Subject: Mobile robot for loading bar feeders

Hello,

We are a small automation firm, and we build handling equipment to order, each machine for one machine shop. Our customers still feed bar to their lathes by hand. We want a mobile cobot: a self-driving vehicle with a bar rack and a six-axis arm, which fetches bars, drives to a lathe and lays them in its feeder. We expect to build about 50 a year.

The bars are round, mostly steel, 10 to 28 mm in diameter and 1.5 m long. It should carry at least five. The feeder trays are 1.4 m above the floor and up to 0.5 m from the vehicle's side, always on the same side. The arm must carry 10 kg, tool included, on an ISO 9409-1-50-4-M6 flange, because customers have other tools for it.

Aisles are 1.0 m wide, and the goods lifts take 1.8 m of length and 400 kg, with the rack full. It should drive at 1 m/s and climb 5 % ramps. It runs on 48 V and has to work six hours on a charge at a mean 400 W, then recharge by itself within two hours.

People use the same aisles, so it must notice them all round, and meet ISO 3691-4 and ISO 10218. If power fails, neither arm nor bar may drop. There is coolant mist, so the arm needs IP54.

We have been stranded by sealed arms before. We must be able to repair this one ourselves, down to a joint's motor, brake or electronics.

Our shop cuts, bends, welds, turns and mills metal. Within a day's drive we have suppliers for castings, forgings, extrusions, mouldings, printed plastics, grinding, gears, springs, rubber, coatings and circuit boards.

Regards

# The design

**What the bar and the aisle decide**

A steel bar of 28 x 1,500 weighs 7.25 kg (71 N). A 1.5 m bar cannot lie across a 1.0 m aisle, so the rack lies along the direction of travel. It stands on the right, and the arm hands bars out to the left.

The load cases are:
- the heaviest bar at the feeder
- the same bar at full stretch
- a loaded vehicle of about 330 kg on a 5 % ramp
- power loss with the arm loaded

**A base that stays put without jacks**

| Choice | Taken | Rejected, and why |
|---|---|---|
| Support | four rigidly mounted swivel casters | jacks: a lift and a wait at every feeder |
| Drive | two sprung wheels at mid-length | rigid wheels: where a 5 % ramp starts, the floor falls about 8 mm away from the line between the casters |
| Rack | one vee per bar | flat shelves: the bar's place is unknown |
| Arm | own joint modules | a closed arm: not repairable by the maker |

Each drive wheel sits on a swing arm 190 mm from its pivot and moves ±3°, which is ±9.9 mm. A soft spring and the drive's own weight press each tyre down with an estimated 350 N, so most of the weight stays on the casters.

With a caster swivelled inward, the tipping line is 203 mm from the middle. Without arm and tool, about 218 kg hold the vehicle down, so the far casters lift at (218 kg x 9.81 − 700 N) x 0.203 m = 292 N m on the shoulder. The feeder pose asks about 140 N m.

Two 270° scanners stand at opposite corners of a recessed neck, and their plane at 246 mm is open all round. A safety edge runs round the base.

**Three joint sizes for six joints**

The links are 612 and 572.3 mm. The grip point lies 307 mm beyond the last wrist centre.

One joint size throughout would be simpler. But the large size's gear, motor and bearing weigh 4.3 kg against 0.85 kg for the small. Three large wrists would add 10.3 kg x 9.81 x 1.18 m = 120 N m at the shoulder. So base and shoulder are large, the elbow is medium and the wrists are small.

Each joint has a frameless motor, a 100:1 strain wave gear and a crossed roller bearing round a hollow shaft.

| Joint | Rated / peak, N m | Asked at full stretch, tool pointing out |
|---|---|---|
| Shoulder | 272 / 330 | 142 for bar and tool + about 131 for the links = 273 |
| Elbow | 134 / 150 | 83 + about 62 = 145 |
| Wrist 1 | 32 / 56 | about 32, at a lever of 328 mm |

The links' shares are estimates, and must be weighed before this pose is allowed. Full stretch with a full bar is therefore a passing pose, and a slow one, as the elbow has only 5 N m left to accelerate. At the feeder the bar is only 0.75 m out from the shoulder, measured level.

**A brake that catches without breaking the gear**

A sprung pin rises between the three spokes of a star on the motor shaft, and a solenoid holds it down while there is power. A rigid star would pass the rotor's whole shock into the gear. So the star is gripped between friction washers, and slips. In the large joint that is 440 N x 0.3 x 2 faces x 15.5 mm = 4.1 N m, or 1.5 times the 2.7 N m that correspond to the joint's rating.

**Rack and grip**

Six square vees at a pitch of 150 mm keep bars of any diameter on one vertical plane. The lowest one asks the elbow to bend 150° of its 160°.

One gripper would be lighter. But a bar taken 50 mm off its middle twists it with 3.6 N m, which is 280 N at the edges of a 12.7 mm finger, twice the grip of 140 N. Two grippers 221 mm apart take it with 16 N each. Ribbed rubber pads in 120° vees hold about 97 N along an oily bar, at a friction of 0.15.

**Materials and processes at 50 a year**

| Pieces | Material | Process, and what it asks |
|---|---|---|
| Chassis, cabinet frame | mild steel S235 | laser, bending, sawn tube, welding; threads in thick bar or tapped walls |
| Covers, skins | steel DC01 | laser, bending; one thickness, open bends |
| Shelves, combs | aluminium 5052-H32 | laser, bending |
| Joint housings, elbow piece | aluminium A356 | sand cast round one core; barrel walls of 5 mm, seats bored in one chucking |
| Flanges, tube ends | aluminium 6061-T6 | turned |
| Link tubes | aluminium 6063-T6 | extruded, ends bored |
| Motor shafts | 42CrMo4 | turned, seats ground |
| Joint caps, corner covers | PA12 | powder printed; no mould for 50 to 150 of a kind |
| Brake stars, thrust washers | spring steel 301 | laser from hard strip |
| Tool beam, brackets, fingers | aluminium 6061-T6 | laser from plate |

There are 50 to 150 housings of each size a year. That is too few for a die-casting tool, while milling from solid would waste most of the block.

Motors, gears, bearings, wheel drives, casters, scanners, grippers, cameras, controllers and the battery are bought.

**Power, cables and hoses**

A 48 V, 50 Ah pack lies low at the rear. Two copper bars at the front take 30 A.

In the arm, a power and bus chain runs from board to board through the hollow shafts. The mouths are Ø11, and Ø9.5 in the wrists. The gripper, camera and reader cables (two of 4.6, one of 6 and one of 3.6 mm) don't fit through them, so they run in an outside conduit. It limits the joints' travel, for example to −150° and +60° at the base.

**Building and repairing it**

1. Weld the chassis; fit casters, drives, power parts and battery.
2. Screw on the top plate. Its two long screws then load the wheel springs.
3. Add the controls, cabinet frame, arm plate and deck.
4. Build each joint on the bench: motor and gear from the output end, brake and board from the cap end.
5. Fit the rack, then join the arm from the base outward. Each seam is a ring of screws under a rubber band.
6. Add tool, conduit and covers.

Three screws open a cap and give access to the board, with the brake below it. The power parts come out at the front behind the nose plate, and the battery slides out at the rear.

**Check against the brief**

| Target | Verdict |
|---|---|
| 50 a year | processes chosen for it; not costed |
| Five bars | met: six |
| Bars of 10 to 28 mm | grip met: the vees close on 9.5 mm |
| 10 kg with tool | met by the sum, to be weighed with the tool's cables: 7.25 kg for the heaviest bar + about 2.65 = 9.9 kg, which the elbow bears at full stretch only in passing. Wide openings in beam and brackets and a slim reader plate save 0.35 kg; with fuller ones it would be 10.25 kg |
| Tray at 1.4 m, 0.5 m out | reach met: 0.64 m beyond the bumper at 1.42 m. Laying down isn't shown: with the tool level, as in the model, the camera hangs up to 113 mm below the bar's middle, and the elbow under the tray. A pose that clears the feeder must be worked out, and the tipping sums with it |
| ISO flange | met |
| 1.0 m aisle | met on the straight: 614 mm over the bumpers, about 820 with the arm parked. Missed where two such aisles meet, if the rack is outward: 0.81 + 0.82 = 1.63 m on a diagonal of 1.41 m. The buyer must say how wide the corners are |
| 1.8 m long | met: about 1,620 mm over the rack's screws |
| 400 kg | to be weighed: 250 kg estimated, perhaps 285, plus 44 kg of bars and 6 kg for the larger pack; the longer base and the casters' brakes come on top |
| 1 m/s | met: 150 rpm on Ø150 gives 1.18 m/s |
| 5 % ramp | missed on oil, where the tyres slip and the vehicle can roll off; to be tested when dry: needs about 227 N, and at least 4 N more with the larger pack and the casters' brakes; at the low end of their travel the tyres give 520 N x 0.5 = 260 N when dry |
| Six hours | just reached by a new pack, missed as it ages: 2,400 Wh / 400 W = 6.0 h. To last at 80 % of its capacity it must hold 50 Ah / 0.8 = 63 Ah, about 6 kg more, and the base must grow with it, as the bay between drives and hatch is full |
| Two-hour charge | to be tested: six hours take 50 Ah out of the larger pack too, and 50 Ah / 30 A = 1.7 h, but the current tapers off at the end |
| No drop on power loss | brakes in arm and grippers; to be tested |
| IP54 arm, people noticed all round, safety standards | to be tested; the standards are missed as long as the vehicle can roll off an oily ramp. A 1.0 m aisle leaves 0.18 m beside the parked arm, where ISO 3691-4 wants 0.5 m for people or a marked hazard zone: a question to the buyer |
| Own repair | met for the board and the brake's pin and solenoid, which come out at the cap; missed for the motor, whose stator is bonded in and is changed with its housing; the brake's star lies behind a bonded magnet ring. Stator, rear bearing and ring must be fastened so that they come apart; the motor's cooling is then to be tested |

Weak spots, all still open:
- On an oily ramp the tyres will slip, and the vehicle can roll off. Its casters need spring-applied brakes that close with those of the drives and on slip, but too gently to topple the tall vehicle on a dry floor. With all wheels braked, it takes a friction above 0.05 to stop it, which has to be tested on oil. Whether it must also climb there is a question to the buyer.
- A hard stop at the shoulder's peak of 330 N m can lift the far casters. To the left, the arm's safety settings therefore keep every part of arm, tool and bar within 0.77 m of the base joint's axis, measured straight across the vehicle, and under 0.25 m/s, and the controller brakes at no more than 1 m/s². At the feeder the fingertips need 0.76 m. The model's motion doesn't keep to this yet: it swings the bar out at about 0.38 m/s, and must be slowed down. Of the 39 kg of arm, tool and bar, about 24 kg lie beyond the shoulder joint. All taken at 0.77 m, they ask at most 24 kg x 9.81 x 0.77 m = 181 N m at rest. With all 39 kg taken at 2.4 m from the tipping line, a driven stop adds at most 39 kg x 1 m/s² x 2.4 m = 94 N m. That makes 275 N m, and the casters lift at 292 N m. A catching brake pulls with about 410 N m at any speed, which can lift them for a moment; that the vehicle doesn't topple has to be tested at these limits.
- The conduit flexes tightly at the wrist and is a wearing part. How long it and its cables last has to be tested.
- The cabinet's fans draw in workshop air, so only the arm is meant to be IP54. Against coolant mist on the controls they need filters, and the cooling must be worked out with them.
- The pack has no reserve for ageing.

The model that follows doesn't have the larger pack with its longer base, the casters' brakes, the fans' filters and the motor's new fastening yet. All four must be in before its release.

design.py (build123d, millimetres) builds the pieces and their assembly, and ends with product, the parts list, where each made piece names the folder of its shop programs. Its other words: bodies: what moves as one, the first standing still; joins: how the copies of a body hold; joints: a tree, each at 0 in the pose drawn; stops: copies that meet at the end of a range; couples: gears, screws, belts and cables; rolls: how it runs on the floor; springs: their two ends; order: each copy with the way it comes from, and how far; show: about six seconds of the product at work; along: threaded on before the wire is fixed; carries: the load of its use; yearly: how many are made in a year; spec: the ratings, loads, sizes and flows of such a product; drives: what moves each axis; tools: tool points with their payload; harnesses: wires and cables with their ends, holds and runs, cut to length. Part 1 of 5:

FILE: design.py
"""Mobile cobot that loads bar feeders: laser-guided vehicle, control cabinet, bar rack, six-axis arm and twin gripper."""
import math
from dataclasses import dataclass
from functools import cache

from build123d import *


# ---------------------------------------------------------------- Stock and fasteners
SKIN, STRIP = 1.52, 3.04
PLATE_5, PLATE_6, PLATE_8, PLATE_10, PLATE_13, PLATE_19 = 4.76, 6.35, 7.94, 9.53, 12.7, 19.05
PITCH = {3: 0.5, 4: 0.7, 5: 0.8, 6: 1, 8: 1.25, 10: 1.5, 12: 1.75, 16: 2}
CLEAR = {3: 3.4, 4: 4.5, 5: 5.5, 6: 6.6, 8: 9, 10: 10.5}
CAP_HEAD = {3: 5.5, 4: 7, 5: 8.5, 6: 10, 8: 13}
BUTTON_HEAD = {3: 5.7, 4: 7.6, 5: 9.5, 6: 10.5, 8: 14}
SUNK_HEAD = 2.24  # head of an ISO 10642 screw, in diameters
SLIP, BOND, PRESS, K5 = 0.03, 0.05, 0.018, 0.004  # on the radius: play of a spigot, glue line, interference of a ground seat, and of a bearing's
DOWEL, DOWEL_GRIP = 4, 0.02  # the pins that clock flanges, tubes and brackets; a tight hole is reamed so much under size, a slip hole so much over
SLOT_PLAY, SLOT_TRAVEL, SLOT_DEPTH = 0.04, 1, 6  # a pin that only clocks a piece stands in a slot, which points at the first pin or the pilot
LEAD_IN, EDGE_BREAK = 0.5, 0.3
BOARD = 1.6
HERE = (Location(),)
FLIP = Rot(180, 0, 0)
TO_X, TO_Y = Rot(0, 90, 0), Rot(-90, 0, 0)  # turn z onto x, and onto y

# ---------------------------------------------------------------- Arm sizes
SHOULDER_HEIGHT, UPPER_ARM, FOREARM, ELBOW_OFFSET, FLANGE_OFFSET = 127.3, 612, 572.3, 127.8, 92.2
ARM_X, ARM_Y, DECK_TOP = -200, 130, 760
YAW, LEAN, BEND = 11, 20, 38


@dataclass(frozen=True)
class Port:
    """A socket that takes a spigot, held by a ring of countersunk screws under a rubber band."""
    outer: float
    bore: float
    depth: float
    screw: int
    screw_length: int
    count: int
    set_back: float

    band = property(lambda p: (2 * p.outer - 1, 2 * p.outer + 2))  # inside and outside of its band, which is stretched on


LARGE_PORT = Port(outer=74, bore=69, depth=11, screw=4, screw_length=12, count=12, set_back=6)
MEDIUM_PORT = Port(outer=59, bore=54.5, depth=11, screw=4, screw_length=12, count=8, set_back=6)
FOREARM_PORT = Port(outer=48, bore=43.5, depth=11, screw=4, screw_length=12, count=8, set_back=6)
SMALL_PORT = Port(outer=44, bore=40, depth=8.5, screw=3, screw_length=10, count=8, set_back=4.8)


@dataclass(frozen=True)
class Size:
    """One size of joint module. Heights run from the seam at the output toward the cap; the side port points along x."""
    name: str
    port: Port
    radius: float
    drop: float  # seam to the port's axis
    reach: float  # axis to the port's face
    rim: float  # middle of the slanted rim
    top: float
    gear_foot: float  # from here on
    roller_width: float
    cup_length: float
    tooth_width: float
    pitch_radius: float
    race: float
    race_bore: float
    flange: float
    gear_screw: tuple  # thread, length, count, radius
    output_screw: tuple
    stator: float
    air_gap: float
    stack: float
    winding: float
    shaft: float
    bearing: float
    seal: float
    tube: float
    tube_seat: float  # across its turned ends
    star: float
    lining: float  # across the friction washers
    disc: tuple  # disc spring: outside, inside, thickness
    discs: int  # how many are nested
    flats: float  # across the shaft's tail
    clip: tuple  # DIN 471: groove, back, lugs
    pin: float
    spring: tuple  # wire, outside
    lead_pitch: float
    pads: float  # axis to the board's pads for the motor's leads
    amps: float  # in each of them at rated torque

    roller_top = property(lambda s: s.gear_foot + s.roller_width)
    gear_top = property(lambda s: s.roller_top + s.cup_length)
    ledge = property(lambda s: s.gear_top + s.flange)
    ledge_top = property(lambda s: s.gear_foot + s.gear_screw[1] + 1)
    front_bearing = property(lambda s: s.gear_top + 6)
    iron = property(lambda s: s.front_bearing + BEARING_WIDTH + 2)
    rear_bearing = property(lambda s: s.iron + s.stack + s.winding + 2)
    deck = property(lambda s: s.rear_bearing + BEARING_WIDTH + BEARING_LIP)
    board = property(lambda s: s.deck + STANDOFF)
    cap_seat = property(lambda s: s.board + BOARD + STANDOFF)
    post_radius = property(lambda s: s.radius - 10)
    pin_radius = property(lambda s: s.star + 2.2)
    lead_radius = property(lambda s: max(s.stator - 6.5, s.star + 1.5))
    board_edge = property(lambda s: s.pads + 0.8 * s.lead_pitch)
    seat = property(lambda s: s.bearing + 0.01)  # H7
    shaft_bore = property(lambda s: 0.8 * s.shaft)
    shaft_end = property(lambda s: s.shaft - 0.5)
    tail = property(lambda s: s.shaft - SLIP)
    disc_seat = property(lambda s: PACK_FOOT - s.discs * s.disc[2] - DISC_CONE)
    shaft_top = property(lambda s: s.board - CHIP_HEIGHT - CHIP_GAP - RING_DISC)
    ring_seat = property(lambda s: s.board + BOARD + CHIP_HEIGHT + CHIP_GAP)
    hub_top = property(lambda s: s.gear_foot + 3)
    tube_top = property(lambda s: s.ring_seat + RING_HEIGHT)
    guard_seat = property(lambda s: s.tube_seat / 2 - 1)


LARGE = Size("Large", LARGE_PORT, radius=75, drop=86, reach=90, rim=148, top=180,
             gear_foot=9, roller_width=16, cup_length=36, tooth_width=14, pitch_radius=40, race=48, race_bore=20, flange=5,
             gear_screw=(5, 65, 12, 62.5), output_screw=(6, 20, 12, 38), stator=55, air_gap=33, stack=33, winding=7,
             shaft=12.5, bearing=18.5, seal=16, tube=15.88, tube_seat=15, lead_pitch=7.2, pads=48, amps=14,
             star=26, lining=36, disc=(39.6, 25.5, 0.5), discs=4, flats=23, clip=(23.9, 3, 4.4), pin=6, spring=(0.4, 7.4))
MEDIUM = Size("Medium", MEDIUM_PORT, radius=60, drop=66, reach=75, rim=118, top=142,
              gear_foot=8, roller_width=14, cup_length=24, tooth_width=11, pitch_radius=31.5, race=37, race_bore=17, flange=4,
              gear_screw=(4, 50, 12, 49), output_screw=(5, 20, 12, 29), stator=42.5, air_gap=26.5, stack=25, winding=6,
              shaft=12.5, bearing=18.5, seal=16, tube=15.88, tube_seat=15, lead_pitch=6, pads=37, amps=10.5,
              star=26, lining=36, disc=(39.6, 25.5, 0.5), discs=2, flats=23, clip=(23.9, 3, 4.4), pin=6, spring=(0.4, 7.4))
SMALL = Size("Small", SMALL_PORT, radius=45, drop=58.7, reach=57, rim=97, top=122,
             gear_foot=7, roller_width=11, cup_length=18, tooth_width=9, pitch_radius=25, race=27, race_bore=13, flange=4,
             gear_screw=(3, 40, 12, 36), output_screw=(4, 16, 10, 20), stator=28, air_gap=18, stack=16, winding=5,
             shaft=10, bearing=16, seal=13, tube=14.29, tube_seat=13.5, lead_pitch=4.6, pads=29.5, amps=3.6,
             star=22, lining=31, disc=(31.7, 20.4, 0.4), discs=1, flats=18.4, clip=(19, 2.6, 4), pin=4, spring=(0.35, 6.2))

RIM_SLANT, RIM_WALL, CAST_WALL, SLEEVE_WALL, BLEND = 13, 3.5, 5, 4, 3
SEAM, SPIGOT_WALL, PORT_SHOULDER, HEAD_SINK = 1.5, 7, 2, 0.4
RIB, POST_ANGLES = 8, (60, 180, 300)
BEARING_WIDTH, SEAL_WIDTH, BUSH_LENGTH, TUBE_WALL, WAVE_ROOM, GUARD = 7, 4, 8, 1.6, 1, 6
WEB_LOW, WEB_HIGH = -2, 3  # faces of the output flange's web
STANDOFF, BEARING_LIP, STAR_SPOKES, SPOKE = 15, 2, 3, (7, 4)  # spoke: its width at root and tip
CLIP_SEAT, CLIP, CLIP_GROOVE, LINING, DISC_CONE, PACK_PLAY = 8.7, 1.2, 1.3, 0.5, 0.2, 0.2  # the brake's slip clutch, from the housing's deck
STAR_HEIGHT = CLIP_SEAT - 2 * SKIN - LINING
PACK_FOOT = STAR_HEIGHT - LINING - SKIN
FLATS_FOOT = PACK_FOOT - 0.5
RING, RING_DISC, RING_HEIGHT = 34.5, 1.5, 6  # nonius rings of 32 and 31 pole pairs, for the iC-MU150
CHIP_RADIUS, CHIP_HEIGHT, CHIP_GAP = 13.48, 0.9, 0.4  # the chip lies midway between the two tracks
PUSH_ROD, COLLAR, BRAKE_SPRING, BRAKE_STROKE = 3, (9, 1.8), 2.9, 2.2  # spring: its length with the brake released
SOLENOID, PLUNGER_DEPTH = (12, 14), 2.9
LEAD_SLOT, PEG = 6, 3
CAP_WALL, CAP_FLOOR, GASKET, GASKET_GAP, RING_GAP = 2.2, 2, 3, 2, 0.2
UPPER_TUBE, FORE_TUBE, LINK_WALL, BORED_WALL, SLEEVE = 55, 42.5, 3, 2.4, 25
UPPER_ENDS = ((LARGE_PORT, 22), (MEDIUM_PORT, 10))  # port and length of the flare at each end of the tube
FORE_ENDS = ((FOREARM_PORT, 12), (SMALL_PORT, 6))
PIN_SIDE = {UPPER_TUBE: 0, FORE_TUBE: -90}  # degrees round each tube to the line of its two pins
UPPER_LENGTH = UPPER_ARM - LARGE.reach - MEDIUM.reach - UPPER_ENDS[0][1] - UPPER_ENDS[1][1]
KNEE = ELBOW_OFFSET - MEDIUM.drop
KNEE_REACH, KNEE_STRAIGHT = KNEE + MEDIUM_PORT.outer - FOREARM_PORT.outer, 12
FORE_LENGTH = FOREARM - KNEE_REACH - SMALL.reach - FORE_ENDS[0][1] - FORE_ENDS[1][1]
FOOT_HEIGHT = SHOULDER_HEIGHT - LARGE.drop
FOOT_RADIUS, FOOT_CIRCLE, FOOT_FLANGE = 95, 85, 10
FLANGE_LENGTH, FLANGE_FLOOR, SOCKET_DROP, TOOL_RECESS = FLANGE_OFFSET - SMALL.drop, 22, 15, (15.75, 6)
TOOL_BOARD, TOOL_POST, TOOL_POST_RADIUS = 28, 3, 21

# ---------------------------------------------------------------- Tool and conduit sizes
BEAM_WIDTH, BEAM_LENGTH, BEAM_LOBE = 96, 290, 92
BRACKET_Y, BRACKET_WAIST, BRACKET_HEIGHT, BRACKET_BOLTS = 135, 60, 128, 38
BRACKET_PINS, PILOT = 20, 18
GRIPPER, GRIPPER_FOOT, GRIPPER_BOLTS = (62, 36, 90), 75, (22, 83, 102)  # bolts: x, and two heights
JAW_X, JAW_HEIGHT, JAW_STROKE, FINGER_HEIGHT, FINGER_BOLTS = 14, 8, 10, 46, (13, 22)
PAD, VEE_ROOT, VEE_SLOPE = (9.5, 2), 1.5, 30  # a pad's length and thickness, and the 120 degree vee that two of them make
PAD_ROOT = VEE_ROOT + PAD[1] / math.cos(math.radians(VEE_SLOPE))
CAMERA, CAMERA_X, CAMERA_FOOT, HOOD, CAMERA_BOLTS = (96, 45, 95), -65, 85, 30, (-24, 93, 120)
READER_HEIGHT, VEE, JAW_FACE = CAMERA_FOOT - 18, 32, 1
GRIP_Y, GRIP_HEIGHT = BRACKET_Y - PLATE_13 / 2 - GRIPPER[1] / 2, PLATE_10 + GRIPPER_FOOT + GRIPPER[2] + JAW_HEIGHT + VEE
WRIST_OFFSET = SMALL.drop + SMALL.reach
WORK_Y = ARM_Y - LARGE.reach - LARGE.drop + ELBOW_OFFSET - WRIST_OFFSET  # the plane in which the tool moves across the vehicle
CONDUIT, CONDUIT_THREAD, HOLDER_RISE, STRAP_WIDTH = 21.6, 20, 58, 20

# ---------------------------------------------------------------- Vehicle sizes
WIDTH, CORNER = 590, 90
LENGTH = 840
SIDE, END = WIDTH / 2, LENGTH / 2
GROUND, RAIL_TOP, SHELF, NECK_TOP = 22, 57, 213, 284
FLOOR, HEM, TOP = GROUND + PLATE_6, RAIL_TOP + 1, NECK_TOP + PLATE_8
BUMPER = 12
COVER_WALL, PLATE_BEND = 2, 6.4
PANEL, GAP, COVER_ROUND = 170, 1, 8  # half width of the end panels, the seam between covers, the radius of their shoulder
NECK_X, NECK_Y, POCKET_Y = 216, 358, 318  # the neck's walls, and the back of the pocket at each of its corners
WEB_X, WEB_END, WEB_NOSE, WEB_FLANGE = 140, 330, 395, 42
OUTRIGGER_Y, COVER_SCREWS = 235, (214, 128, FLOOR + NECK_TOP - 128)  # y, and two heights
WHEEL, TYRE_WIDTH, TYRE, WHEEL_X, AXLE = 75, 40, 10, 225, 20
KEY = (6, 2.8)  # width and depth of the hub's keyway, DIN 6885
SWING_X, SWING_LENGTH, SWING, STOP_LENGTH, STOP_RISE = 200, 190, 3, 340, 3.5
PIVOT, PIVOT_X, PIVOT_LENGTH, SIDE_PLAY, BOSS, POST_SPIGOT = 20, 180, 60, 0.15, (36, 40), 25
PIVOT_BUSH = (23, 16.5, 30, 1.5)  # outside, length, and its flange
SPRING, SPRING_Y, SPRING_FOOT, JACK_SCREW = (3.5, 40, 92), 95, 103, (10, 90)  # wire, outside, fitted length
TONGUE = 14.5  # half the width of the swing arm's tongue in the spring
CASTER_X, CASTER_Y, CASTER_HEIGHT, CASTER_WHEEL, CASTER_TRAIL = 227, 315, 105, 37.5, 24  # as far out as they can swivel inside the bumper rail
SCANNER_X, SCANNER_Y, SCAN_PLANE, SCANNER_HOOD = NECK_X + 6, NECK_Y + 6, 246, 84  # outside both walls of the neck, so that it looks along them
TUBE, TUBE_SKIN, TAPPED_SKIN = 38.1, 3, 4.76  # square steel tube, and its wall where it is tapped
BATTERY, BATTERY_Y, RUNNER_X, RUNNER_TOP = (220, 280, 205), 215, 98, RAIL_TOP + 3  # the runners lift it over the bumper
CHARGE_BLOCK, CONTACT, CONTACT_HEIGHTS = (160, 123, 134), (136, 17), (86, 116)  # block: half widths below and above, top
SENSOR_WINDOW, LENS, LENS_X, LENS_HEIGHT = (296, 40, 185), (100, 23), 61, 232
WINDOW_TAPE, SENSOR_OPENING = 0.5, (160, 26)
LUG, NUT_STRIP, TERMINAL_POST = (25.4, PLATE_19, 44), (PLATE_19, PLATE_8, 640), (5, 8, 20)
LOCK_X, LOCK_HEIGHT, NOSE_BOLT = WEB_X - LUG[0] / 2, 178, 150
POWER_BOARD, LIGHT_BOARD = (110, 160), (264, 30)

# ---------------------------------------------------------------- Cabinet and rack sizes
DECK = DECK_TOP - PLATE_6
FRAME_TOP = DECK - PLATE_19
POST_X, POST_Y, CROSS_Y = SIDE - SKIN - TUBE / 2, 255, 5
PORT_HEIGHT, PORT_HOLE, PORT_DEPTH, FAN_HEIGHT, FAN, FAN_PITCH = 678, 90, 36, 517, 120, 105
SKIN_SCREWS = (340, 510, 680)
PENDANT_GLAND = (-20, 352)  # y and height on the left panel
GLAND_12, GLAND_16 = (12, 15, 22, 5), (16, 19, 25, 8)  # thread, across flats, height, and the bore of the tightened seal
PANEL_LOCK, LOCK_SPINDLE, LOCK_SQUARE, LOCK_CAM = (-212, 527), 12, 8, (45, 19, 4)  # y and height on the right panel; spindle and cam
LOCK_GRIP = SKIN + TUBE + 0.2
STOP_BUTTON, MAIN_SWITCH = (190, 960), (190, 880)  # x and height on the pedestal's rear face
SIDE_STOP, STOP_DEPTH, BUTTON = (-170, 630), 26, 22.3  # y and height of the stop button in each side panel
RACK_LENGTH, RACK_FRONT, RACK_BACK, RACK_FOOT, TIERS, TIER, TOOTH, PROFILE = 1600, 142, 290, 1050, 6, 150, 60, 30
RACK_TOP = RACK_FOOT + (TIERS - 1) * TIER + TOOTH
RAIL_X = RACK_BACK - 2 - PROFILE / 2
MAST_X, MAST_Y = RAIL_X - (PROFILE + TUBE) / 2, 200
PEDESTAL_LENGTH, PEDESTAL_FRONT, PEDESTAL_KNEE = 660, 50, 830
PENDANT, PENDANT_AT = (226, 220, 50), (-166, -293)
LAMP_Y, SHELF_SHEET, SPINE_SCREW = -765, 2.28, 1117
RAIL_WALL, RAIL_PAD, RIVET_NUT = 2.5, 5, (9, 15)
BAR, BAR_X = (20, 1500), 186  # a bar, and where it lies
TROUGH_FLOOR, TROUGH_FRONT, TROUGH_BACK = -26, 38, 16  # the point of the square vee from the middle of its rail, and the heights of its flanks
LACING_X, LACING_Y, LACING_TOP = (-12, 26), (-240, 350), 570  # the bars for the power and the signal loom


# ---------------------------------------------------------------- Features that many pieces share
def outline(points, plane=Plane.XY):
    """A sketch through corners (u, v); a third number chamfers that corner or, if negative, rounds it."""
    with BuildSketch(plane) as sketch:
        with BuildLine():
            Polyline(*[p[:2] for p in points], close=True)
        make_face()
        for u, v, size in (p for p in points if len(p) == 3):
            corner = sketch.vertices().sort_by_distance((u, v, 0))[0]
            chamfer(corner, size) if size > 0 else fillet(corner, -size)
    return sketch.sketch


def turned(points, at=HERE, mode=Mode.ADD):
    """Revolves corners (radius, z) about z."""
    solid = revolve(outline(points, Plane.XZ), Axis.Z, mode=Mode.PRIVATE)
    with Locations(*at):
        add(solid, mode=mode)


def prism(points, plane, start, end, mode=Mode.ADD):
    """Extrudes corners from start to end along the plane's normal."""
    extrude(outline(points, plane.offset(start)), end - start, dir=plane.z_dir, mode=mode)


def rod(d, z0, z1, at=HERE, mode=Mode.ADD):
    with Locations(*[place * Pos(0, 0, (z0 + z1) / 2) for place in at]):
        Cylinder(d / 2, abs(z1 - z0), mode=mode)


def bore(d, z0, z1, at=HERE):
    rod(d, z0, z1, at, Mode.SUBTRACT)


def slab(width, length, z0, z1, corner=0, at=HERE, mode=Mode.ADD):
    with BuildSketch(*[Plane(place).offset(z0) for place in at]) as sketch:
        RectangleRounded(width, length, corner) if corner else Rectangle(width, length)
    extrude(sketch.sketch, z1 - z0, mode=mode)


def window(width, length, z0, z1, corner=0, at=HERE):
    slab(width, length, z0, z1, corner, at, Mode.SUBTRACT)


def pin_slot(d, z0, z1, at):
    """Takes the pin that clocks a piece, and leaves it free along x."""
    with BuildSketch(*[Plane(place).offset(z0) for place in at]) as sketch:
        SlotCenterToCenter(SLOT_TRAVEL, d + SLOT_PLAY)
    extrude(sketch.sketch, z1 - z0, mode=Mode.SUBTRACT)


def break_edges(sheet, size):
    """Chamfers the cut rim of the sheet so far, on both its sides. Size 0 leaves it as the laser cuts it."""
    def across(edge):
        return abs(edge.length - sheet) < 0.001
    if size:
        rim = [face for face in faces() if any(map(across, face.edges()))]
        chamfer([edge for face in rim for edge in face.edges() if not across(edge)], size)


def hexagon(flats, z0, z1, mode=Mode.ADD):
    with BuildSketch(Plane.XY.offset(z0)) as sketch:
        RegularPolygon(flats / 2, 6, major_radius=False)
    extrude(sketch.sketch, z1 - z0, mode=mode)


def tapped(d, depth, at):
    """Blind threads below each place, with the tap drill three pitches deeper."""
    core, floor = (d - PITCH[d]) / 2, -depth - 3 * PITCH[d]
    turned([(0, 0), (d / 2, 0), (d / 2, -depth), (core, -depth), (core, floor), (0, floor - 0.6 * core)], at, Mode.SUBTRACT)


def countersunk(d, depth, at, sink=0.0):
    """Clearance holes for ISO 10642 screws whose heads lie at each place, sink below the face."""
    head, hole = SUNK_HEAD * d / 2, CLEAR[d] / 2
    turned([(0, sink + 0.2), (head + sink + 0.2, sink + 0.2), (hole, hole - head), (hole, -depth), (0, -depth)], at, Mode.SUBTRACT)


def circle_of(count, radius, z=0.0):
    """Even places on a circle, half a step off the x axis."""
    return [Rot(0, 0, (k + 0.5) * 360 / count) * Pos(radius, 0, z) for k in range(count)]


def grid(xs, ys, z=0.0):
    return [Pos(x, y, z) for x in xs for y in ys]


def both(size):
    return (-size, size)


def each(frames, *places):
    """Every place in every frame; a place may be a list of places."""
    for place in places:
        frames = [frame * one for frame in frames for one in ([place] if isinstance(place, Location) else place)]
    return frames


def placed(piece, frames, *places):
    return [place * piece for place in each(frames, *places)]


# ---------------------------------------------------------------- Standard parts
@cache
def make_ring(inside, outside, height):
    with BuildPart() as ring:
        rod(outside, 0, height)
        bore(inside, 0, height)
    return ring.part


@cache
def make_cap_screw(d, length):
    with BuildPart() as screw:
        turned([(0, d), (CAP_HEAD[d] / 2, d, d / 10), (CAP_HEAD[d] / 2, 0), (d / 2, 0), (d / 2, -length, d / 10), (0, -length)])
        hexagon(0.8 * d, d / 2, d, Mode.SUBTRACT)
    return screw.part


@cache
def make_button_screw(d, length):
    head, high = BUTTON_HEAD[d] / 2, 0.55 * d
    with BuildPart() as screw:
        turned([(0, high), (0.45 * head, high), (0.85 * head, 0.5 * high), (head, 0.15 * high), (head, 0), (d / 2, 0), (d / 2, -length, d / 10), (0, -length)])
        hexagon(0.6 * d, 0.2 * d, high, Mode.SUBTRACT)
    return screw.part


@cache
def make_sunk_screw(d, length):
    head = SUNK_HEAD * d / 2
    with BuildPart() as screw:
        turned([(0, 0), (head, 0), (d / 2, d / 2 - head), (d / 2, -length, d / 10), (0, -length)])
        hexagon(0.6 * d, -0.4 * d, 0, Mode.SUBTRACT)
    return screw.part


@cache
def make_hex_screw(d, length):
    with BuildPart() as screw:
        hexagon(1.6 * d, 0, 0.64 * d)
        turned([(0, 0), (d / 2, 0), (d / 2, -length, 0.06 * d), (0, -length)])
    return screw.part


@cache
def make_dog_screw():
    """ISO 4028, M3 x 5."""
    with BuildPart() as screw:
        turned([(0, 0), (1.5, 0), (1.5, -4, 0.3), (1, -4), (1, -5), (0, -5)])
        hexagon(1.5, -2, 0, Mode.SUBTRACT)
    return screw.part


@cache
def make_dowel(d, length):
    with BuildPart() as dowel:
        turned([(0, 0), (d / 2, 0, d / 10), (d / 2, length, d / 10), (0, length)])
    return dowel.part


@cache
def make_standoff(d=3, flats=5.5, length=STANDOFF):
    with BuildPart() as standoff:
        hexagon(flats, 0, length)
        rod(d, -6, 0)
        bore(d, length - d - 4, length)
    return standoff.part


@cache
def make_insert(d, length):
    with BuildPart() as insert:
        rod(d + 1, -length, 0)
        bore(d, -length, 0)
    return insert.part


def make_spring(wire, outside, length):
    return make_ring(outside - 2 * wire, outside, length)


# ---------------------------------------------------------------- Joint modules
SOLENOID_EARS, SOLENOID_PINS, EAR_HEIGHT = grid([0], both(9)), grid([-4.2], both(1.8)), 4.5


def port_of(s):
    return Pos(s.reach, 0, s.drop) * TO_X


def rim_of(s):
    return Pos(0, 0, s.rim) * Rot(0, -RIM_SLANT, 0)


def posts_of(s, z):
    return [Rot(0, 0, angle) * Pos(s.post_radius, 0, z) for angle in POST_ANGLES]


def plugs_of(s):
    """The pegs of the drive board's two bus sockets: toward the port, and toward the cable tube."""
    return grid([-10], both(23.5 if s is SMALL else 30))


def port_screws(port):
    """The first stands 5 degrees off the pitch, so that the seam goes together one way only."""
    first, *rest = circle_of(port.count, port.outer - HEAD_SINK, -port.set_back)
    return each([Rot(0, 0, 5) * first, *rest], TO_X)


def output_pin_of(s):
    return Pos(-s.output_screw[3], 0, s.gear_foot)


def socket(port, at=HERE):
    """Bores a port with its lead-in and its ring of countersunk holes."""
    turned([(0, 0), (port.bore + LEAD_IN, 0), (port.bore, -LEAD_IN), (port.bore, -port.depth), (0, -port.depth)], at, Mode.SUBTRACT)
    countersunk(port.screw, port.outer - port.bore + 1, each(at, port_screws(port)), HEAD_SINK)


def spigot_threads(port):
    bore(port.screw, -port.screw_length - 1, 0, port_screws(port))


@cache
def housing_body(s, stock=0):
    """The T of barrel and port, longer by stock at its three ends."""
    with BuildPart() as body:
        rod(2 * s.radius, SEAM - stock, s.top + stock, [Rot(0, 0, 180)])
        rod(2 * s.port.outer, -s.reach, stock, [port_of(s)])
        fillet(body.edges().filter_by(GeomType.BSPLINE), BLEND)
    return body.part


@cache
def housing_room(s, stock=0):
    """The cored cable way from the port, round the motor's sleeve, to the cap."""
    with BuildPart() as room:
        rod(2 * (s.radius - CAST_WALL), s.ledge_top, s.top)
        rod(2 * (s.port.bore - PORT_SHOULDER), -s.reach, 0, [port_of(s)])
        turned([(0, 0), (s.radius, 0), (s.radius, s.ledge_top, -2), (s.stator + SLEEVE_WALL, s.ledge_top),
                (s.stator + SLEEVE_WALL, s.deck + stock), (0, s.deck + stock)], [Rot(0, 0, 180)], Mode.SUBTRACT)
        ribs = [Rot(0, 0, angle) * Pos(s.radius / 2 - 1, 0) for angle in POST_ANGLES]
        window(s.radius - 2, RIB, s.ledge, s.deck + stock, 2, ribs)
    return room.part


def housing_bores(s):
    """Seats of gear, stator and rear bearing, all bored from the output end."""
    gear, bearing_top = s.port.bore, s.rear_bearing + BEARING_WIDTH
    return [(gear + LEAD_IN, SEAM), (gear, SEAM + LEAD_IN), (gear, s.ledge), (s.stator + BOND, s.ledge, LEAD_IN),
            (s.stator + BOND, s.iron + s.stack), (s.stator - 1, s.iron + s.stack), (s.stator - 1, s.rear_bearing),
            (s.seat, s.rear_bearing, LEAD_IN), (s.seat, bearing_top), (s.seal, bearing_top), (s.seal, s.deck)]


@cache
def make_housing(s):
    thread, _, count, radius = s.gear_screw
    with BuildPart() as housing:
        add(housing_body(s))
        add(housing_room(s), mode=Mode.SUBTRACT)
        split(bisect_by=Plane(rim_of(s)), keep=Keep.BOTTOM)
        bore(2 * (s.radius - RIM_WALL), s.deck, s.top)
        turned([(0, SEAM), *housing_bores(s), (0, s.deck)], mode=Mode.SUBTRACT)
        socket(s.port, [port_of(s)])
        bore(thread, s.ledge, s.ledge_top, circle_of(count, radius))
        tapped(3, 7, posts_of(s, s.deck))
        bore(s.pin, s.rear_bearing, s.deck, [Pos(-s.pin_radius, 0)])
        with BuildSketch(Plane.XY.offset(s.rear_bearing)):
            with Locations((s.lead_radius, 0)):
                SlotCenterToCenter(2 * s.lead_pitch, LEAD_SLOT, rotation=90)
        extrude(amount=s.deck - s.rear_bearing, mode=Mode.SUBTRACT)
    return housing.part


@cache
def make_cap(s):
    r, inner, roof, edge = s.radius, s.radius - CAP_WALL, s.top - CAP_WALL, round(s.radius / 7)
    with BuildPart() as cap:
        turned([(0, s.deck), (r, s.deck), (r, s.top - 3, -edge), (0.6 * r, s.top, -r), (0, s.top)])
        turned([(0, s.deck), (inner, s.deck), (inner, roof - 3, CAP_WALL - edge), (0.6 * r, roof, -r), (0, roof)], mode=Mode.SUBTRACT)
        split(bisect_by=Plane(rim_of(s)).offset(GASKET_GAP), keep=Keep.TOP)
        rod(10, s.cap_seat, s.top - 3, posts_of(s, 0))
        bore(6.6, s.cap_seat + CAP_FLOOR, s.top, posts_of(s, 0))
        bore(CLEAR[3], s.cap_seat, s.top, posts_of(s, 0))
    return cap.part


@cache
def make_cap_gasket(s):
    """Closed-cell foam, squeezed by a third."""
    stretch = 1 / math.cos(math.radians(RIM_SLANT))
    with BuildPart() as gasket:
        with BuildSketch():
            Ellipse((s.radius - 0.3) * stretch, s.radius - 0.3)
            Ellipse((s.radius - RIM_WALL) * stretch, s.radius - RIM_WALL, mode=Mode.SUBTRACT)
        extrude(amount=GASKET)
    return gasket.part


@cache
def make_output_flange(s):
    thread, _, count, radius = s.output_screw
    port, hole, pilot = s.port, s.tube_seat / 2 + BOND, s.race_bore - SLIP
    with BuildPart() as flange:
        turned([(hole, WEB_LOW, LEAD_IN), (port.bore - SPIGOT_WALL, WEB_LOW, -1), (port.bore - SPIGOT_WALL, -port.depth), (port.bore - SLIP, -port.depth, LEAD_IN),
                (port.bore - SLIP, SEAM - 0.1), (port.bore - 0.5, SEAM + 0.4), (port.bore - 0.5, WEB_HIGH), (s.race - 1, WEB_HIGH, -1), (s.race - 1, s.gear_foot),
                (pilot, s.gear_foot), (pilot, s.hub_top, LEAD_IN), (hole, s.hub_top, 0.1)])
        bore(CLEAR[thread], WEB_LOW, s.gear_foot, circle_of(count, radius))
        pin_slot(DOWEL, -SLOT_DEPTH, 0, [output_pin_of(s)])
        spigot_threads(port)
    return flange.part


@cache
def make_bearing_flange(s):
    """Carries the shaft seal and the front bearing, which floats on a wave washer, and is clamped under the gear."""
    thread, _, count, radius = s.gear_screw
    rim, top = s.port.bore - SLIP, s.front_bearing + BEARING_WIDTH
    with BuildPart() as flange:
        turned([(s.seal, s.gear_top, LEAD_IN), (rim, s.gear_top, LEAD_IN), (rim, s.ledge, LEAD_IN), (s.bearing + 3, s.ledge, -1), (s.bearing + 3, top),
                (s.seat, top, LEAD_IN), (s.seat, s.front_bearing - WAVE_ROOM), (s.seal, s.front_bearing - WAVE_ROOM)])
        bore(CLEAR[thread], s.gear_top, s.ledge, circle_of(count, radius))
    return flange.part


def shaft_seats(s):
    """Radius, start and end of the ground seats: wave generator, seal and front bearing, rear bearing."""
    return [(s.shaft_end + PRESS, s.gear_top - s.tooth_width, s.gear_top - 1), (s.shaft + K5, s.gear_top - 1, s.front_bearing + BEARING_WIDTH),
            (s.shaft + K5, s.rear_bearing, s.rear_bearing + BEARING_WIDTH)]


def clip_groove(s):
    """Diameter, start and end of the groove for the brake's circlip, DIN 471."""
    top = s.deck + CLIP_SEAT + CLIP
    return s.clip[0], top - CLIP_GROOVE, top


@cache
def shaft_blank(s, stock=0.0):
    """Stock is left on the seats for grinding."""
    (radius, start), *seats = [(radius + stock, z) for radius, *ends in shaft_seats(s) for z in ends]
    end, collar = s.shaft_top, s.shaft + 1.8
    with BuildPart() as blank:
        turned([(s.shaft_bore, start, 0.3), (radius, start, 0.3 + stock), *seats[:3], (collar, s.front_bearing + BEARING_WIDTH, 0.3), (collar, s.rear_bearing, 0.3),
                *seats[3:], (s.tail, seats[-1][1] + LEAD_IN), (s.tail, end, 0.3), (s.shaft_bore, end, 0.3)])
    return blank.part


@cache
def make_motor_shaft(s):
    """Hollow, with the rotor on its collar and the magnet ring on its end. Two flats on its tail drive the brake's thrust washers."""
    groove, low, _ = clip_groove(s)
    with BuildPart() as shaft:
        add(shaft_blank(s))
        with Locations((0, 0, low)):
            add(make_ring(groove, 3 * s.shaft, CLIP_GROOVE), mode=Mode.SUBTRACT)
        window(2 * s.shaft, 4, s.deck + FLATS_FOOT, s.shaft_top, at=grid([0], both(s.flats / 2 + 2)))
    return shaft.part


@cache
def make_cable_tube(s):
    """Its two shoulders set the magnet ring's height over the output flange, and a hole sets its angle."""
    outer, seat, inner = s.tube / 2, s.tube_seat / 2, s.tube / 2 - TUBE_WALL
    low, high = WEB_LOW + GUARD + 1, s.tube_top - GUARD - 1
    with BuildPart() as tube:
        turned([(s.guard_seat, WEB_LOW), (seat, WEB_LOW, 0.3), (seat, s.hub_top), (outer, s.hub_top), (outer, s.ring_seat), (seat, s.ring_seat), (seat, s.tube_top, 0.3),
                (s.guard_seat, s.tube_top), (s.guard_seat, high), (inner, high - 1), (inner, low + 1), (s.guard_seat, low)])
        bore(2 + DOWEL_GRIP, -7, 0, [Pos(0, 0, s.ring_seat) * ring_screw_of(s)])
    return tube.part


@cache
def make_edge_guard(s):
    """A rounded plastic mouth for each end of the cable tube, which turns against the wires."""
    plug, rim, hole = s.guard_seat + 0.04, s.tube_seat / 2 - 0.1, s.guard_seat - 1
    with BuildPart() as guard:
        turned([(hole, -GUARD, LEAD_IN), (plug, -GUARD, 0.3), (plug, 0), (rim, 0), (rim, 1.8, -0.5), (hole, 1.8, -1.3)])
    return guard.part


def make_slide_ring(s):
    return make_ring(2 * s.port.bore + 0.2, 2 * s.radius - 0.6, SEAM - RING_GAP)


@cache
def make_brake_star(s):
    """Narrow spokes leave the pin's collar free for 90 degrees or more of every 120: 5 ms at 3000 rpm, where it needs 3.8 ms to rise fully into a gap."""
    hub, (root, tip) = s.lining / 2, SPOKE
    with BuildPart() as star:
        rod(2 * hub, 0, SKIN)
        for spoke in circle_of(STAR_SPOKES, 0):
            prism([(hub - 1, -root / 2), (s.star, -tip / 2, -0.5), (s.star, tip / 2, -0.5), (hub - 1, root / 2)], Plane(spoke * Rot(0, 0, 60)), 0, SKIN)
        fillet([edge for edge in star.edges().filter_by(Axis.Z) if abs(math.hypot(edge.center().X, edge.center().Y) - hub) < 0.01], 2)
        bore(2 * s.shaft + PACK_PLAY, 0, SKIN)
    return star.part


@cache
def make_thrust_washer(s):
    """Two of them turn with the shaft's flats, and grip the star between friction washers. Disc springs of 440, 220 and 81 N make it slip at 4.1, 2 and 0.63 N m
    in the three sizes of joint: 1.5 times the joint's rated torque or more, and under three quarters of what its gear bears for a moment."""
    with BuildPart() as washer:
        with BuildSketch() as hole:
            Circle(s.shaft + PACK_PLAY / 2)
            Rectangle(3 * s.shaft, s.flats + PACK_PLAY, mode=Mode.INTERSECT)
        rod(math.ceil(s.disc[0] + 1), 0, SKIN)
        extrude(hole.sketch, SKIN, mode=Mode.SUBTRACT)
    return washer.part


@cache
def make_brake_spacer(s):
    """Stands on the rear bearing's inner ring. Its length sets the disc springs on the flat of their curve."""
    hole, rim = s.shaft + BOND, s.shaft + 1.7
    with BuildPart() as spacer:
        rod(2 * rim, -BEARING_LIP, s.disc_seat)
        bore(2 * hole, -BEARING_LIP, s.disc_seat)
    return spacer.part


@cache
def make_brake_pin(s):
    """Drawn as the solenoid holds it down; without current the spring lifts its square-edged collar between the star's spokes."""
    stem, push, (collar, height) = s.pin / 2 - 0.02, PUSH_ROD / 2 - 0.02, COLLAR
    foot, top = s.rear_bearing - 1 - s.deck - BRAKE_SPRING, STANDOFF + BOARD + PLUNGER_DEPTH - BRAKE_SPRING
    with BuildPart() as pin:
        turned([(0, foot), (stem, foot, 0.3), (stem, 0), (collar / 2, 0), (collar / 2, height, 0.1), (push, height), (push, top, 0.3), (0, top)])
    return pin.part


@cache
def make_drive_board(s):
    brake = [Pos(-s.pin_radius, 0)]
    with BuildPart() as board:
        with BuildSketch():
            Circle(s.radius - 5)
            with Locations((s.radius + s.board_edge, 0)):
                Rectangle(2 * s.radius, 2 * s.radius, mode=Mode.SUBTRACT)
        extrude(amount=BOARD)
        bore(round(s.tube) + 3, 0, BOARD)
        bore(3.2, 0, BOARD, posts_of(s, 0) + each(brake, SOLENOID_EARS))
        bore(4, 0, BOARD, brake)
        bore(0.6, 0, BOARD, each(brake, SOLENOID_PINS))
        bore(PEG, 0, BOARD, plugs_of(s))
        bore(s.lead_pitch / 3, 0, BOARD, grid([s.pads], (-s.lead_pitch, 0, s.lead_pitch)))
    return board.part


# Bought parts of a joint, to catalogue sizes
def raceway(s, play):
    middle, half = s.gear_foot + s.roller_width / 2, s.roller_width / 4
    return [(s.race + play, s.gear_foot), (s.race + play, middle - half), (s.race + half + play, middle), (s.race + play, middle + half), (s.race + play, s.roller_top)]


@cache
def make_roller_outer(s):
    thread, _, count, radius = s.gear_screw
    with BuildPart() as ring:
        turned([*raceway(s, 0.05), (s.port.bore - SLIP, s.roller_top), (s.port.bore - SLIP, s.gear_foot)])
        bore(CLEAR[thread], s.gear_foot, s.roller_top, circle_of(count, radius))
    return ring.part


@cache
def make_roller_inner(s):
    thread, _, count, radius = s.output_screw
    with BuildPart() as ring:
        turned([*raceway(s, 0), (s.race_bore, s.roller_top), (s.race_bore, s.gear_foot, LEAD_IN)])
        bore(thread, s.gear_foot, s.roller_top - 1, circle_of(count, radius))
        bore(DOWEL + DOWEL_GRIP, 0, 6, [output_pin_of(s)])
    return ring.part


@cache
def make_circular_spline(s):
    thread, _, count, radius = s.gear_screw
    teeth = s.gear_top - s.tooth_width
    with BuildPart() as spline:
        turned([(s.race + 3, s.roller_top), (s.port.bore - SLIP, s.roller_top), (s.port.bore - SLIP, s.gear_top, LEAD_IN),
                (s.pitch_radius + 0.1, s.gear_top), (s.pitch_radius + 0.1, teeth), (s.race + 3, teeth)])
        bore(CLEAR[thread], s.roller_top, s.gear_top, circle_of(count, radius))
    return spline.part


@cache
def make_flexspline(s):
    foot, wall = s.roller_top, s.pitch_radius - 0.8
    with BuildPart() as cup:
        turned([(s.race_bore, foot), (s.race_bore + 7, foot), (s.race_bore + 7, foot + 2.2), (s.pitch_radius, foot + 2.2),
                (s.pitch_radius, s.gear_top - 1), (wall, s.gear_top - 1), (wall, foot + 3), (s.race_bore, foot + 3)])
    return cup.part


@cache
def make_wave_generator(s):
    low, high, cam = s.gear_top - s.tooth_width, s.gear_top - 1, s.pitch_radius - 0.9
    with BuildPart() as generator:
        turned([(s.shaft_end, low), (cam - 7, low), (cam - 7, low + 2), (cam - 3, low + 2), (cam - 3, low), (cam, low), (cam, high), (s.shaft_end, high, 0.3)])
    return generator.part


@cache
def make_stator(s):
    low, high, inner, outer = s.iron, s.iron + s.stack, s.air_gap + 1.8, s.stator - 2.5
    with BuildPart() as stator:
        turned([(s.air_gap, low), (inner, low), (inner, low - s.winding, -2), (outer, low - s.winding, -2), (outer, low), (s.stator, low),
                (s.stator, high, 0.4), (outer, high), (outer, high + s.winding, -1), (inner, high + s.winding, -1), (inner, high), (s.air_gap, high)])
    return stator.part


def make_rotor(s):
    return make_ring(2 * (s.shaft + 1.8 + BOND), 2 * s.air_gap - 1, s.stack)


def ball_track(s, play):
    radius, middle = s.shaft + 2 + play, BEARING_WIDTH / 2
    return [(radius, 0), (radius, middle - 1.5), (radius + 1.5, middle), (radius, middle + 1.5), (radius, BEARING_WIDTH)]


@cache
def make_bearing_inner(s):
    with BuildPart() as ring:
        turned([(s.shaft, 0, 0.3), *ball_track(s, -0.05), (s.shaft, BEARING_WIDTH, 0.3)])
    return ring.part


@cache
def make_bearing_outer(s):
    with BuildPart() as ring:
        turned([*ball_track(s, 0.05), (s.bearing, BEARING_WIDTH, 0.3), (s.bearing, 0, 0.3)])
    return ring.part


@cache
def make_wave_washer(s):
    """Four waves, 0.2 higher than their room."""
    middle, strip = (s.seal + s.bearing) / 2, 0.3
    waves = [(x * middle, (WAVE_ROOM + 0.2 - strip) * (k % 2 == 0)) for k, x in enumerate((-1.1, -0.7, 0, 0.7, 1.1))]
    with BuildPart() as washer:
        bent(waves, strip, 3, Plane.XZ, -s.bearing, s.bearing)
        add(make_ring(2 * s.seal + 0.4, 2 * s.bearing - 0.4, 2), mode=Mode.INTERSECT)
    return washer.part


@cache
def make_disc_spring(s):
    """Pressed three quarters of the way to flat; drawn 0.2 higher than its room."""
    (outside, inside, thick), cone = s.disc, DISC_CONE + 0.2
    with BuildPart() as spring:
        turned([(inside / 2, 0), (outside / 2, cone), (outside / 2, cone + thick), (inside / 2, thick)])
    return spring.part


def make_friction_washer(s):
    return make_ring(2 * s.shaft + PACK_PLAY, s.lining, LINING)


@cache
def make_circlip(s):
    """DIN 471."""
    groove, back, lug = s.clip
    eyes = [Rot(0, 0, angle) * Pos((groove + lug) / 2, 0) for angle in both(15)]
    with BuildPart() as clip:
        rod(groove + 1.5 * back, 0, CLIP, [Pos(-back / 4, 0)])
        slab(lug, lug, 0, CLIP, 1, eyes)
        bore(groove, 0, CLIP)
        window(groove, 3.2, 0, CLIP, at=[Pos(groove / 2, 0)])
        bore(2, 0, CLIP, eyes)
    return clip.part


@cache
def make_shaft_seal(s):
    with BuildPart() as seal:
        turned([(s.seal + 0.1, 0), (s.seal + 0.1, SEAL_WIDTH), (s.shaft + 0.8, SEAL_WIDTH), (s.shaft, 1), (s.shaft + 0.8, 0.5), (s.shaft + 1.5, 3), (s.seal - 1, 3), (s.seal - 1, 0)])
    return seal.part


def make_tail_bush(s):
    return make_ring(s.tube + 0.2, 2 * s.shaft_bore + 0.08, BUSH_LENGTH)


@cache
def make_motor_encoder(s):
    """Its disc lies on the shaft's end, and its hub is bonded over it."""
    hole, hub = s.tube / 2 + 1, s.tail + BOND
    with BuildPart() as ring:
        turned([(hole, 0), (hub, 0), (hub, -2), (hub + 1.5, -2), (hub + 1.5, 0), (RING / 2, 0), (RING / 2, RING_DISC), (hole, RING_DISC)])
    return ring.part


def ring_screw_of(s):
    return Pos(s.tube_seat / 2 + 4.1, 0, RING_DISC + 1.9) * TO_X


@cache
def make_output_encoder(s):
    """A dog-point screw holds it on the cable tube's shoulder, so that it goes back to the same zero after a change of the board."""
    hole, hub = s.tube_seat / 2 + 0.01, s.tube_seat / 2 + 4
    with BuildPart() as ring:
        turned([(hole, 0), (RING / 2, 0), (RING / 2, RING_DISC), (hub, RING_DISC), (hub, RING_HEIGHT, LEAD_IN), (hole, RING_HEIGHT)])
        bore(3, -6, 1, [ring_screw_of(s)])
    return ring.part


@cache
def make_solenoid():
    """48 V for 50 ms pull it in with 3 N against the spring's 1.2 N, once the motor has eased the spoke off the pin; 9 V hold it."""
    with BuildPart() as solenoid:
        rod(SOLENOID[0], 0, SOLENOID[1])
        slab(6, 24, 0, EAR_HEIGHT, 2.5)
        rod(0.5, -3, 0, SOLENOID_PINS)
        bore(3, 0, EAR_HEIGHT, SOLENOID_EARS)
        bore(PUSH_ROD + 0.2, 0, PLUNGER_DEPTH)
    return solenoid.part


# ---------------------------------------------------------------- Foot, links and tool flange
FOOT_BOLTS = circle_of(4, FOOT_CIRCLE)
FOOT_PINS = circle_of(2, FOOT_CIRCLE)
TOOL_BOLTS, TOOL_PIN, TOOL_PIN_HOLE = circle_of(4, 25), [Pos(25, 0)], 6.01  # ISO 9409-1-50-4-M6; the pin's hole is 6 H7
TOOL_POSTS, TOOL_PLUG = grid([0], both(TOOL_POST_RADIUS)), Pos(-12, 9.5)
TOOL_SOCKET = Rot(0, 0, 180) * Pos(SMALL_PORT.outer, 0, -SOCKET_DROP) * TO_X
KNEE_PORT = Pos(KNEE_REACH, 0, -KNEE) * TO_X


@cache
def make_foot():
    port, floor, inner = LARGE_PORT, -FOOT_HEIGHT, LARGE_PORT.bore - PORT_SHOULDER
    with BuildPart() as foot:
        turned([(inner, 0), (port.outer, 0), (port.outer, -port.depth - 3, -6), (FOOT_RADIUS, floor + FOOT_FLANGE + 1), (FOOT_RADIUS, floor, LEAD_IN),
                (port.outer, floor, LEAD_IN), (port.outer, floor + FOOT_FLANGE), (inner, -port.depth - 8)])
        socket(port)
        bore(8.5, floor, 0, FOOT_BOLTS)
        window(30, 16, floor + FOOT_FLANGE, 0, 7.9, each(FOOT_BOLTS + FOOT_PINS, Pos(7, 0)))
        bore(8 + DOWEL_GRIP, floor, 0, FOOT_PINS[:1])
        pin_slot(8, floor, 0, FOOT_PINS[1:])
    return foot.part


@cache
def knee_body(wall=0.0, stock=0.0):
    """The quarter bend from the elbow's output to the forearm, less a wall, and longer by stock at both ends."""
    first, last, pivot, steps = MEDIUM_PORT, FOREARM_PORT, KNEE_REACH - KNEE_STRAIGHT, 6
    with BuildPart() as body:
        for k in range(steps + 1):
            ease = (1 - math.cos(math.pi * k / steps)) / 2
            radius = first.outer + (last.outer - first.outer) * ease
            with BuildSketch(Pos(pivot, 0, -KNEE_STRAIGHT) * Rot(0, -90 * k / steps, 0) * Pos(first.outer - pivot - radius, 0)):
                Circle(radius - wall)
        loft()
        rod(2 * (first.outer - wall), -KNEE_STRAIGHT, stock)
        rod(2 * (last.outer - wall), -KNEE_STRAIGHT, stock, [KNEE_PORT * Rot(0, 0, 180)])
    return body.part


@cache
def make_elbow_piece():
    with BuildPart() as elbow:
        add(knee_body())
        add(knee_body(MEDIUM_PORT.outer - MEDIUM_PORT.bore + PORT_SHOULDER, 1), mode=Mode.SUBTRACT)
        socket(MEDIUM_PORT)
        socket(FOREARM_PORT, [KNEE_PORT])
    return elbow.part


def link_pin_of(tube, z):
    return Rot(0, 0, PIN_SIDE[tube]) * Pos(tube, 0, z) * TO_X


@cache
def make_tube_end(port, flare, tube):
    """A spigot for the port, a flare down to the tube, and a sleeve that is bonded into it; a pin clocks it while the glue sets."""
    sleeve, mouth = tube - BORED_WALL - BOND, port.bore - SPIGOT_WALL
    with BuildPart() as end:
        turned([(mouth, 0.3 - port.depth, LEAD_IN), (port.bore - SLIP, 0.3 - port.depth, LEAD_IN), (port.bore - SLIP, 0), (port.outer + 0.8, 0),
                (port.outer + 0.8, 2.5, -2), (tube, flare - 1.5, -2), (tube, flare), (sleeve, flare), (sleeve, flare + SLEEVE, LEAD_IN),
                (sleeve - 2.5, flare + SLEEVE), (sleeve - 2.5, flare - 3), (mouth, -1)])
        spigot_threads(port)
        bore(DOWEL + DOWEL_GRIP, -6, 0, [link_pin_of(tube, flare + SLEEVE / 2)])
    return end.part


@cache
def make_link_tube(radius, length):
    """Both ends are bored for the sleeves."""
    inner, seat, depth = radius - LINK_WALL, radius - BORED_WALL, SLEEVE + 1
    with BuildPart() as tube:
        turned([(seat, 0, LEAD_IN), (radius, 0), (radius, length), (seat, length, LEAD_IN), (seat, length - depth), (inner, length - depth), (inner, depth), (seat, depth)])
        bore(DOWEL - DOWEL_GRIP, -6, 1, [link_pin_of(radius, z) for z in (SLEEVE / 2, length - SLEEVE / 2)])
    return tube.part


def make_band(port):
    return make_ring(*port.band, port.depth)

@cache
def make_tool_flange():
    """The face is ISO 9409-1-50-4-M6."""
    port, face, (recess, deep) = SMALL_PORT, -FLANGE_LENGTH, TOOL_RECESS
    inner = port.bore - PORT_SHOULDER
    with BuildPart() as flange:
        turned([(0, -FLANGE_FLOOR), (inner, -FLANGE_FLOOR, -0.8), (inner, 0), (port.outer, 0), (port.outer, face + 6.5, 2), (31.5, face + 6.5),
                (31.5, face, LEAD_IN), (recess, face, LEAD_IN), (recess, face + deep), (0, face + deep)])
        socket(port)
        bore(6, face, -FLANGE_FLOOR, TOOL_BOLTS)
        bore(TOOL_PIN_HOLE, face, -FLANGE_FLOOR, TOOL_PIN)
        tapped(3, 6.5, each(TOOL_POSTS, Pos(0, 0, -FLANGE_FLOOR)))
        bore(8, -8, 0, [TOOL_SOCKET])
    return flange.part


@cache
def make_tool_board():
    with BuildPart() as board:
        rod(2 * TOOL_BOARD, 0, BOARD)
        bore(3.2, 0, BOARD, TOOL_POSTS)
        bore(PEG, 0, BOARD, [TOOL_PLUG])
    return board.part


@cache
def make_tool_socket():
    with BuildPart() as plug:
        turned([(0, -6), (4, -6), (4, 0), (5.5, 0), (5.5, 3), (4.5, 3), (4.5, 8, 0.5), (0, 8)])
    return plug.part


# ---------------------------------------------------------------- Tool and conduit holders
BRACKETS = [Rot(0, 0, a) * Pos(0, PLATE_13 / 2 - BRACKET_Y, PLATE_10) * Rot(90, 0, 0) for a in (0, 180)]  # y up, z outward
GRIPPER_HOLES = grid(both(GRIPPER_BOLTS[0]), GRIPPER_BOLTS[1:])
CAMERA_HOLES = grid(CAMERA_BOLTS[:1], CAMERA_BOLTS[1:])
CAMERA_SCREWS = each([Pos(-CAMERA_X, 0, CAMERA[1] - 5)], CAMERA_HOLES)
READER_HOLES = grid(both(38), [CAMERA_FOOT + 18])
BEAM_HOLES, BEAM_PINS = grid(both(BRACKET_BOLTS), both(BRACKET_Y)), grid(both(BRACKET_PINS), both(BRACKET_Y))
BRACKET_DOWELS = each(grid(both(BRACKET_PINS), [0], PLATE_13 / 2), TO_Y)
GRIPPER_TOP = Pos(0, GRIPPER_FOOT + GRIPPER[2], -GRIPPER[1] / 2) * TO_Y
JAWS = [Rot(0, 0, a) * Pos(JAW_X, 0) for a in (0, 180)]
PADS = each([Pos(PAD_ROOT, 0, JAW_HEIGHT + VEE)], [Location(), FLIP], Rot(0, -90 - VEE_SLOPE, 0) * Pos(1.5 + PAD[0] / 2, 0))


@cache
def make_tool_beam():
    w, l = BEAM_WIDTH / 2, BEAM_LENGTH / 2
    with BuildPart() as beam:
        prism([(-w, -l, -3), (w, -l, -3), (w, -30, -15), (BEAM_LOBE + 18, -18, -15), (BEAM_LOBE + 18, 18, -15), (w, 30, -15), (w, l, -3), (-w, l, -3)], Plane.XY, 0, PLATE_10)
        window(76, 86, 0, PLATE_10, 12, grid([0], both(80)))
        bore(CLEAR[6], 0, PLATE_10, TOOL_BOLTS)
        bore(6 - DOWEL_GRIP, 0, PLATE_10, TOOL_PIN)
        bore(CLEAR[5], 0, PLATE_10, BEAM_HOLES)
        bore(DOWEL + DOWEL_GRIP, 0, PLATE_10, BEAM_PINS[:2])
        pin_slot(DOWEL, PLATE_10 - SLOT_DEPTH, PLATE_10, BEAM_PINS[2:])
        bore(PILOT, 0, PLATE_10)
        bore(CONDUIT_THREAD, 0, PLATE_10, [Pos(BEAM_LOBE, 0)])
    return beam.part


@cache
def make_tool_pilot():
    """Centres the beam in the recess of ISO 9409-1-50-4-M6."""
    spigot, depth, shank = TOOL_RECESS[0] - 0.02, TOOL_RECESS[1] - 1, PILOT / 2 + 0.02
    with BuildPart() as pilot:
        turned([(0, -depth), (spigot, -depth, 1), (spigot, 0), (shank, 0), (shank, 9, LEAD_IN), (0, 9)])
    return pilot.part


@cache
def make_gripper_bracket():
    foot, neck = BEAM_WIDTH / 2, GRIPPER[0] / 2
    with BuildPart() as bracket:
        prism([(-foot, 0), (foot, 0), (foot, 12, -5), (neck, BRACKET_WAIST, -10), (neck, BRACKET_HEIGHT, -4),
               (-neck, BRACKET_HEIGHT, -4), (-neck, BRACKET_WAIST, -10), (-foot, 12, -5)], Plane.XY, 0, PLATE_13)
        prism([(-33, 13, -6), (33, 13, -6), (24, BRACKET_WAIST - 5, -6), (-24, BRACKET_WAIST - 5, -6)], Plane.XY, 0, PLATE_13, Mode.SUBTRACT)
        window(26, 55, 0, PLATE_13, 5, [Pos(0, 93.5)])  # between the gripper's screws
        countersunk(4, PLATE_13, each(GRIPPER_HOLES, Pos(0, 0, PLATE_13)))
        bore(4, 0, PLATE_13, CAMERA_HOLES)
        bore(DOWEL - DOWEL_GRIP, 0, 14, BRACKET_DOWELS)
        tapped(5, 12, each(grid(both(BRACKET_BOLTS), [0], PLATE_13 / 2), Rot(90, 0, 0)))
    return bracket.part


@cache
def make_gripper():
    width, depth, height = GRIPPER
    with BuildPart() as gripper:
        slab(width, depth, -height, 0, 4, [GRIPPER_TOP])
        window(width, 20.1, -8.05, -3.95, at=[GRIPPER_TOP])
        window(width, 14.1, -4, 0, at=[GRIPPER_TOP])
        bore(4, -9, 0, GRIPPER_HOLES)
    return gripper.part


@cache
def make_jaw():
    """Runs in the gripper's T slot; its rack reaches past the other jaw's."""
    with BuildPart() as jaw:
        slab(26, 14, 0.2, JAW_HEIGHT, at=[Pos(JAW_FACE + 13, 0)])
        slab(26, 6.8, -4, 0.2, at=[Pos(JAW_FACE + 13, 3.6)])
        slab(54, 9.8, -8, -4, at=[Pos(0, 5.1)])
        bore(4, 1, JAW_HEIGHT, grid(FINGER_BOLTS, [0]))
    return jaw.part


@cache
def make_finger():
    """The padded vee centres bars of 10 to 28 mm; the heel lies against the jaw's face, and sets the vee's place."""
    mouth = (PAD_ROOT + 3.5) / math.tan(math.radians(VEE_SLOPE))
    with BuildPart() as finger:
        prism([(JAW_FACE, 0), (27, 0), (27, 6), (8.5, 6), (8.5, FINGER_HEIGHT, 2), (-3.5, FINGER_HEIGHT), (-3.5, VEE + mouth), (PAD_ROOT, VEE, -1), (-3.5, VEE - mouth),
               (-3.5, -4, 1), (JAW_FACE, -4)], Plane.XY, 0, PLATE_13)
        bore(CLEAR[4], 0, 6, each(grid(FINGER_BOLTS, [0], PLATE_13 / 2), TO_Y))
    return finger.part


@cache
def make_finger_pad():
    """Oil-proof rubber, 70 Shore A. Its three ribs lie across the bar, and wipe the oil into the slots between them."""
    length, thick = PAD
    with BuildPart() as pad:
        slab(length, PLATE_13, 0, thick, 0.5)
        window(length, 2, 0, thick, 0.9, grid([2], both(2.45)))
    return pad.part


@cache
def make_tool_camera():
    width, depth, height = CAMERA
    with BuildPart() as camera:
        slab(width, depth, CAMERA_FOOT, CAMERA_FOOT + height, 4, [Pos(0, 0, depth / 2) * TO_Y])
        bore(CLEAR[4], -depth, 0, CAMERA_SCREWS)
        bore(CAP_HEAD[4] + 1, 0, 5, CAMERA_SCREWS)
        bore(4, depth - 8, depth, READER_HOLES)
    return camera.part


@cache
def make_camera_hood():
    with BuildPart() as hood:
        slab(CAMERA[0] - 2, CAMERA[1] - 2, 0, HOOD, 4)
        bore(30, HOOD - 8, HOOD)
        window(20, 30, HOOD - 2, HOOD, 3, grid(both(31), [0]))
    return hood.part


@cache
def make_reader_plate():
    with BuildPart() as plate:
        with BuildSketch():
            with Locations((0, CAMERA_FOOT + 18)):
                RectangleRounded(100, 24, 3)
            with Locations((0, READER_HEIGHT + 10)):
                SlotCenterToCenter(20, 30, rotation=90)
        extrude(amount=PLATE_5)
        bore(18, 0, PLATE_5, [Pos(0, READER_HEIGHT)])
        countersunk(4, PLATE_5, each(READER_HOLES, Pos(0, 0, PLATE_5)))
    return plate.part


@cache
def make_tag_reader():
    with BuildPart() as reader:
        turned([(0, -12), (9, -12), (9, 0), (11, 0), (11, 5, 1), (0, 5)])
    return reader.part


@cache
def make_conduit_fitting():
    with BuildPart() as fitting:
        turned([(8, -9), (CONDUIT_THREAD / 2, -9), (CONDUIT_THREAD / 2, 0), (15, 0), (15, 34, 2), (CONDUIT / 2, 34), (CONDUIT / 2, 6), (8, 3)])
    return fitting.part


@cache
def make_strap(tube):
    """A band clamp round the link, with an M8 stud along x and its lock opposite."""
    with BuildPart() as strap:
        rod(2 * tube + 2, -STRAP_WIDTH / 2, STRAP_WIDTH / 2)
        slab(16, 22, 0, tube + 8, 2, [TO_X])
        rod(13, 0, tube + HOLDER_RISE - 36, [TO_X])
        rod(8, 0, tube + HOLDER_RISE - 24, [TO_X])
        slab(12, 24, -tube - 7, 0, 2, [TO_X])
        bore(2 * tube, -STRAP_WIDTH, STRAP_WIDTH)
    return strap.part


@cache
def make_conduit_holder():
    with BuildPart() as holder:
        turned([(0, -18), (20, -18, -7), (20, 18, -7), (0, 18)])
        turned([(0, -10), (24, -10, -4), (24, 10, -4), (0, 10)])
        rod(18, -36, 0, [TO_X])
        turned([(0, -18), (CONDUIT / 2 + 1, -18), (CONDUIT / 2, -14), (CONDUIT / 2, 14), (CONDUIT / 2 + 1, 18), (0, 18)], mode=Mode.SUBTRACT)
        bore(9, -36, -22, [TO_X])
    return holder.part
